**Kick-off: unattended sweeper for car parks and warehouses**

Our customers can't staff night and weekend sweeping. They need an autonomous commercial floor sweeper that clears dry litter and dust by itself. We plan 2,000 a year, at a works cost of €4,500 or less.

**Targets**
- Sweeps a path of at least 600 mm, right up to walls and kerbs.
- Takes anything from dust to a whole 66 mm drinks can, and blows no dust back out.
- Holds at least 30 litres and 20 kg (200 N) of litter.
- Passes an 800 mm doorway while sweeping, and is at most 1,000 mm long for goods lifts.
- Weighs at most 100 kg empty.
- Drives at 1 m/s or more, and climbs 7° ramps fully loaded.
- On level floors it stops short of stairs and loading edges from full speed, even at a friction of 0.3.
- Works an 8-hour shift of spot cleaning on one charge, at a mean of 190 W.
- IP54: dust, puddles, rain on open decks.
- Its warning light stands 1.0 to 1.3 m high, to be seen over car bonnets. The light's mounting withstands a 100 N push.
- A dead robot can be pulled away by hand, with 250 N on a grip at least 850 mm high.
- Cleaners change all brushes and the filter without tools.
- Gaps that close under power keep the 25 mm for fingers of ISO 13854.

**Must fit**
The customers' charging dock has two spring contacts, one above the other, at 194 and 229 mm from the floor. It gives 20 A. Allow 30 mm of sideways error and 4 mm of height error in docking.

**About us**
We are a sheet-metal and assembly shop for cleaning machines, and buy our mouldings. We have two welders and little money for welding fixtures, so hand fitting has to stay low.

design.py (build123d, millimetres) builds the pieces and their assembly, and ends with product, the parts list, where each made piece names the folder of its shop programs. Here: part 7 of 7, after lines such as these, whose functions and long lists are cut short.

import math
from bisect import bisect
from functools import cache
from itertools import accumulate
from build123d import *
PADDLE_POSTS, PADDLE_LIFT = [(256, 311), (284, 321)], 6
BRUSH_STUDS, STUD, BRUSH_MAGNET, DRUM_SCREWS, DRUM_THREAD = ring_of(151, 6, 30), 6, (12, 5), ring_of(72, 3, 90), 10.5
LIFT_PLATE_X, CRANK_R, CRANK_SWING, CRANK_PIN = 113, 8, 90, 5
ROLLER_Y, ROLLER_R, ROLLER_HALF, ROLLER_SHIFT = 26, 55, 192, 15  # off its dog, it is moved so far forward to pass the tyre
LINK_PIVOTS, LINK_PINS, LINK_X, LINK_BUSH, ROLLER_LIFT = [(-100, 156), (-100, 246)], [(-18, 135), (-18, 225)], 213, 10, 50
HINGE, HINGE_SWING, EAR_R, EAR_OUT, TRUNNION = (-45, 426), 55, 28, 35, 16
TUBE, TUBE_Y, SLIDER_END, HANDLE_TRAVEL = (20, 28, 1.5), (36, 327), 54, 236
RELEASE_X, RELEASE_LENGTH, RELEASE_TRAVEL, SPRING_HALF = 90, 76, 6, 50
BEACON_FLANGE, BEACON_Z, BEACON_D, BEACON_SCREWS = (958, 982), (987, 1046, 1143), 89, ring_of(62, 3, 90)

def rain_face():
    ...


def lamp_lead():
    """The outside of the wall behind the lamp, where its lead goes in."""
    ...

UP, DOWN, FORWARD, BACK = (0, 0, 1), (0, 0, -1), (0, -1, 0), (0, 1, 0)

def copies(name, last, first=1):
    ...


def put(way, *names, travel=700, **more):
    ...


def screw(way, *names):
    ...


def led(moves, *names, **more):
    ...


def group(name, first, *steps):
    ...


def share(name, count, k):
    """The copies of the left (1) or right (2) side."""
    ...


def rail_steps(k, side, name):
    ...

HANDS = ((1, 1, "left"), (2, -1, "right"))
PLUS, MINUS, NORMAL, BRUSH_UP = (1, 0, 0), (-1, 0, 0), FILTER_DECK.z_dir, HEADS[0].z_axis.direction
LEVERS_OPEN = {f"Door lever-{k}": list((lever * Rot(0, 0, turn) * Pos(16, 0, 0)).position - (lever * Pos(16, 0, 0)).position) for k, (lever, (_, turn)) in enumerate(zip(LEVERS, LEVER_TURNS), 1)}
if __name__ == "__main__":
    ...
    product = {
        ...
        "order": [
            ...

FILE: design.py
            group("top", "Top cover-1", put(DOWN, "Left shoulder light-1", "Right shoulder light-1", *copies("Vent patch", 3), *copies("Antenna", 2)), led([(0, 6, 0), (0, 0, -100)], "@brow camera"), screw(DOWN, *copies("Brow screw", 2)),
                  put(UP, *copies("Screen insert", 4), "Screen seal-1", "Stop button-1", "Pole grommet-1"), put(UP, "Pole foot-1"), put(DOWN, "Button nut-1")),
            put(UP, "@top"), screw(UP, *copies("Shelf screw", 2)),
            group("turret cap", "Turret cap-1", put(DOWN, "Ceiling camera-1")),
            group("cage", "Lidar cage-1", put(UP, "@turret cap"), screw(DOWN, *copies("Cap screw", 2))),
            group("turret base", "Turret base-1", put(UP, "Turret grommet-1"), put(lamp_lead().z_dir, "Turret grommet-2")),
            group("turret", "Lidar deck-1", put(UP, "Lidar grommet-1", "Lidar seal-1"), put(DOWN, "Lamp case-1", *copies("Lamp lens", 3)), screw(UP, *copies("Lamp screw", 2)), put(UP, "Lidar foot-1", "Lidar window-1"), screw(DOWN, *copies("Lidar screw", 3)),
                  put(UP, "@cage"), screw(DOWN, *copies("Cage screw", 4)), put(DOWN, "Chimney seal-1"), put(DOWN, "@turret base"), put(DOWN, *copies("Turret sleeve", 4)), screw(DOWN, *copies("Lidar deck screw", 4)), put(rain_face().z_dir, "Rain pad-1")),
            put(UP, "@turret"), put(UP, *copies("Turret washer", 4)), screw(UP, *copies("Turret screw", 4)),
            *(step for k, side, hand in HANDS for step in rail_steps(k, side, hand.capitalize())),
            group("handle", "Cross bar-1", put(PLUS, "Latch spring-1"), put(PLUS, "Latch rod-1"), put(MINUS, "Latch rod-2"), put(PLUS, "Handle release-1"), put(MINUS, "Handle release-2"), put(BACK, *copies("Release pin", 2)),
                  put(PLUS, "@rail 1"), put(MINUS, "@rail 2"), put(BACK, "Handle grip-1")),
            put(BACK, "@handle"), screw(UP, *copies("Rail screw", 4)),
            put(UP, "Pole-1"), group("beacon", "Beacon flange-1", put(UP, "Beacon base-1", "Beacon lens-1"), screw(DOWN, *copies("Beacon screw", 3))), put(UP, "@beacon"),
            put(UP, "Screen-1"), screw(UP, *copies("Screen screw", 4)),  # the leads of turret and beacon are plugged in through its opening first
            # The battery and the nose go in as they are changed: with everything else in place, by screws that are driven from outside.
            put(FORWARD, "Battery-1"), put(FORWARD, "Battery stop-1"), screw(UP, *copies("Battery stop screw", 2)), put(FORWARD, "@nose"), screw(DOWN, *copies("Nose boss screw", 2)), screw(PLUS, "Nose screw-1"), screw(MINUS, "Nose screw-2"),
            group("left door", "Left door-1", put(MINUS, *share("Magnet", 3, 1))), group("charge flap", "Charge flap-1", put(MINUS, *share("Magnet", 3, 2))), group("right door", "Right door-1", put(PLUS, *share("Magnet", 6, 2))),
            put(PLUS, "@left door"), put(PLUS, "@charge flap"), put(MINUS, "@right door"),
            # The wear parts go in last, as they are changed: the door's levers are turned open, and each half of a side brush can be turned to the front.
            led([(-30, 0, 0), (0, -ROLLER_SHIFT, 0), (-450, 0, 0)], "@roller", aside=LEVERS_OPEN), led([(-19, 0, 0), (0, -24, 0), (-300, 0, 0)], "@roller door", aside=LEVERS_OPEN),
            *(put(-BRUSH_UP, f"Side brush-{k}", *share("Brush stud", 3, k)) for k in (1, 3)), *(led([BRUSH_UP * -(STUD + 1.5), (0, -400, 0)], f"Side brush-{k}", *share("Brush stud", 3, k)) for k in (2, 4)),
            led([NORMAL * -70, (0, 400, 0)], "Filter-1"), led([NORMAL * -40, (0, 400, 0)], *copies("Filter strap", 2)), screw(-NORMAL, *copies("Thumb screw", 4)),
            group("bin", "Bin-1", led([(-35, 0, 0), (0, 0, 300)], "Left bin grip-1"), led([(35, 0, 0), (0, 0, 300)], "Right bin grip-1")),
            put(BACK, "@bin", aside={name: [0, 0, PADDLE_LIFT] for name in ("Latch bolt-1", "Latch paddle-1", *copies("Paddle screw", 2))})],
        "show": [
            {"light": True, "move": {"left brush lift": CRANK_SWING, "right brush lift": CRANK_SWING, "roller lift": ROLLER_LIFT}, "seconds": 1},
            {"move": {"roll": 250}, "seconds": 1},
            {"move": {"left brush lift": 0, "right brush lift": 0, "roller lift": 0}, "seconds": 1},
            {"move": {"roll": 1000, "left brush": -1080, "right brush": 1080, "roller": -3600, "fan": 7200}, "seconds": 3, "steady": True},
            {"move": {"shaker": 1800}, "seconds": 0.5, "steady": True},
            {"move": {"left release": RELEASE_TRAVEL, "right release": RELEASE_TRAVEL, "handle": HINGE_SWING}, "seconds": 0.8},
            {"move": {"handle pull": HANDLE_TRAVEL}, "seconds": 0.7}],
        "carries": [{"on": ["Bin-1"], "newtons": 200}],
        # The electronics stand in a bay that the tray, the bulkhead, the filter deck and the bay seal shut off, and the fan's air is ducted past it. Seals close the nose's seam, its windows and the lidar's foot.
        # The rooms under the tray and behind the side panels drain downward, and hold only sealed units.
        "spec": {"grams": 85700, "size": [None, None, BEACON_Z[2]], "volts": 25.6, "watts": 190, "ip": 54, "run_hours": 8,
                 "loads": [{"on": "Handle grip-1", "newtons": 250, "way": list(BACK)}, {"on": "Beacon flange-1", "newtons": 100, "way": list(BACK)}]},
    }
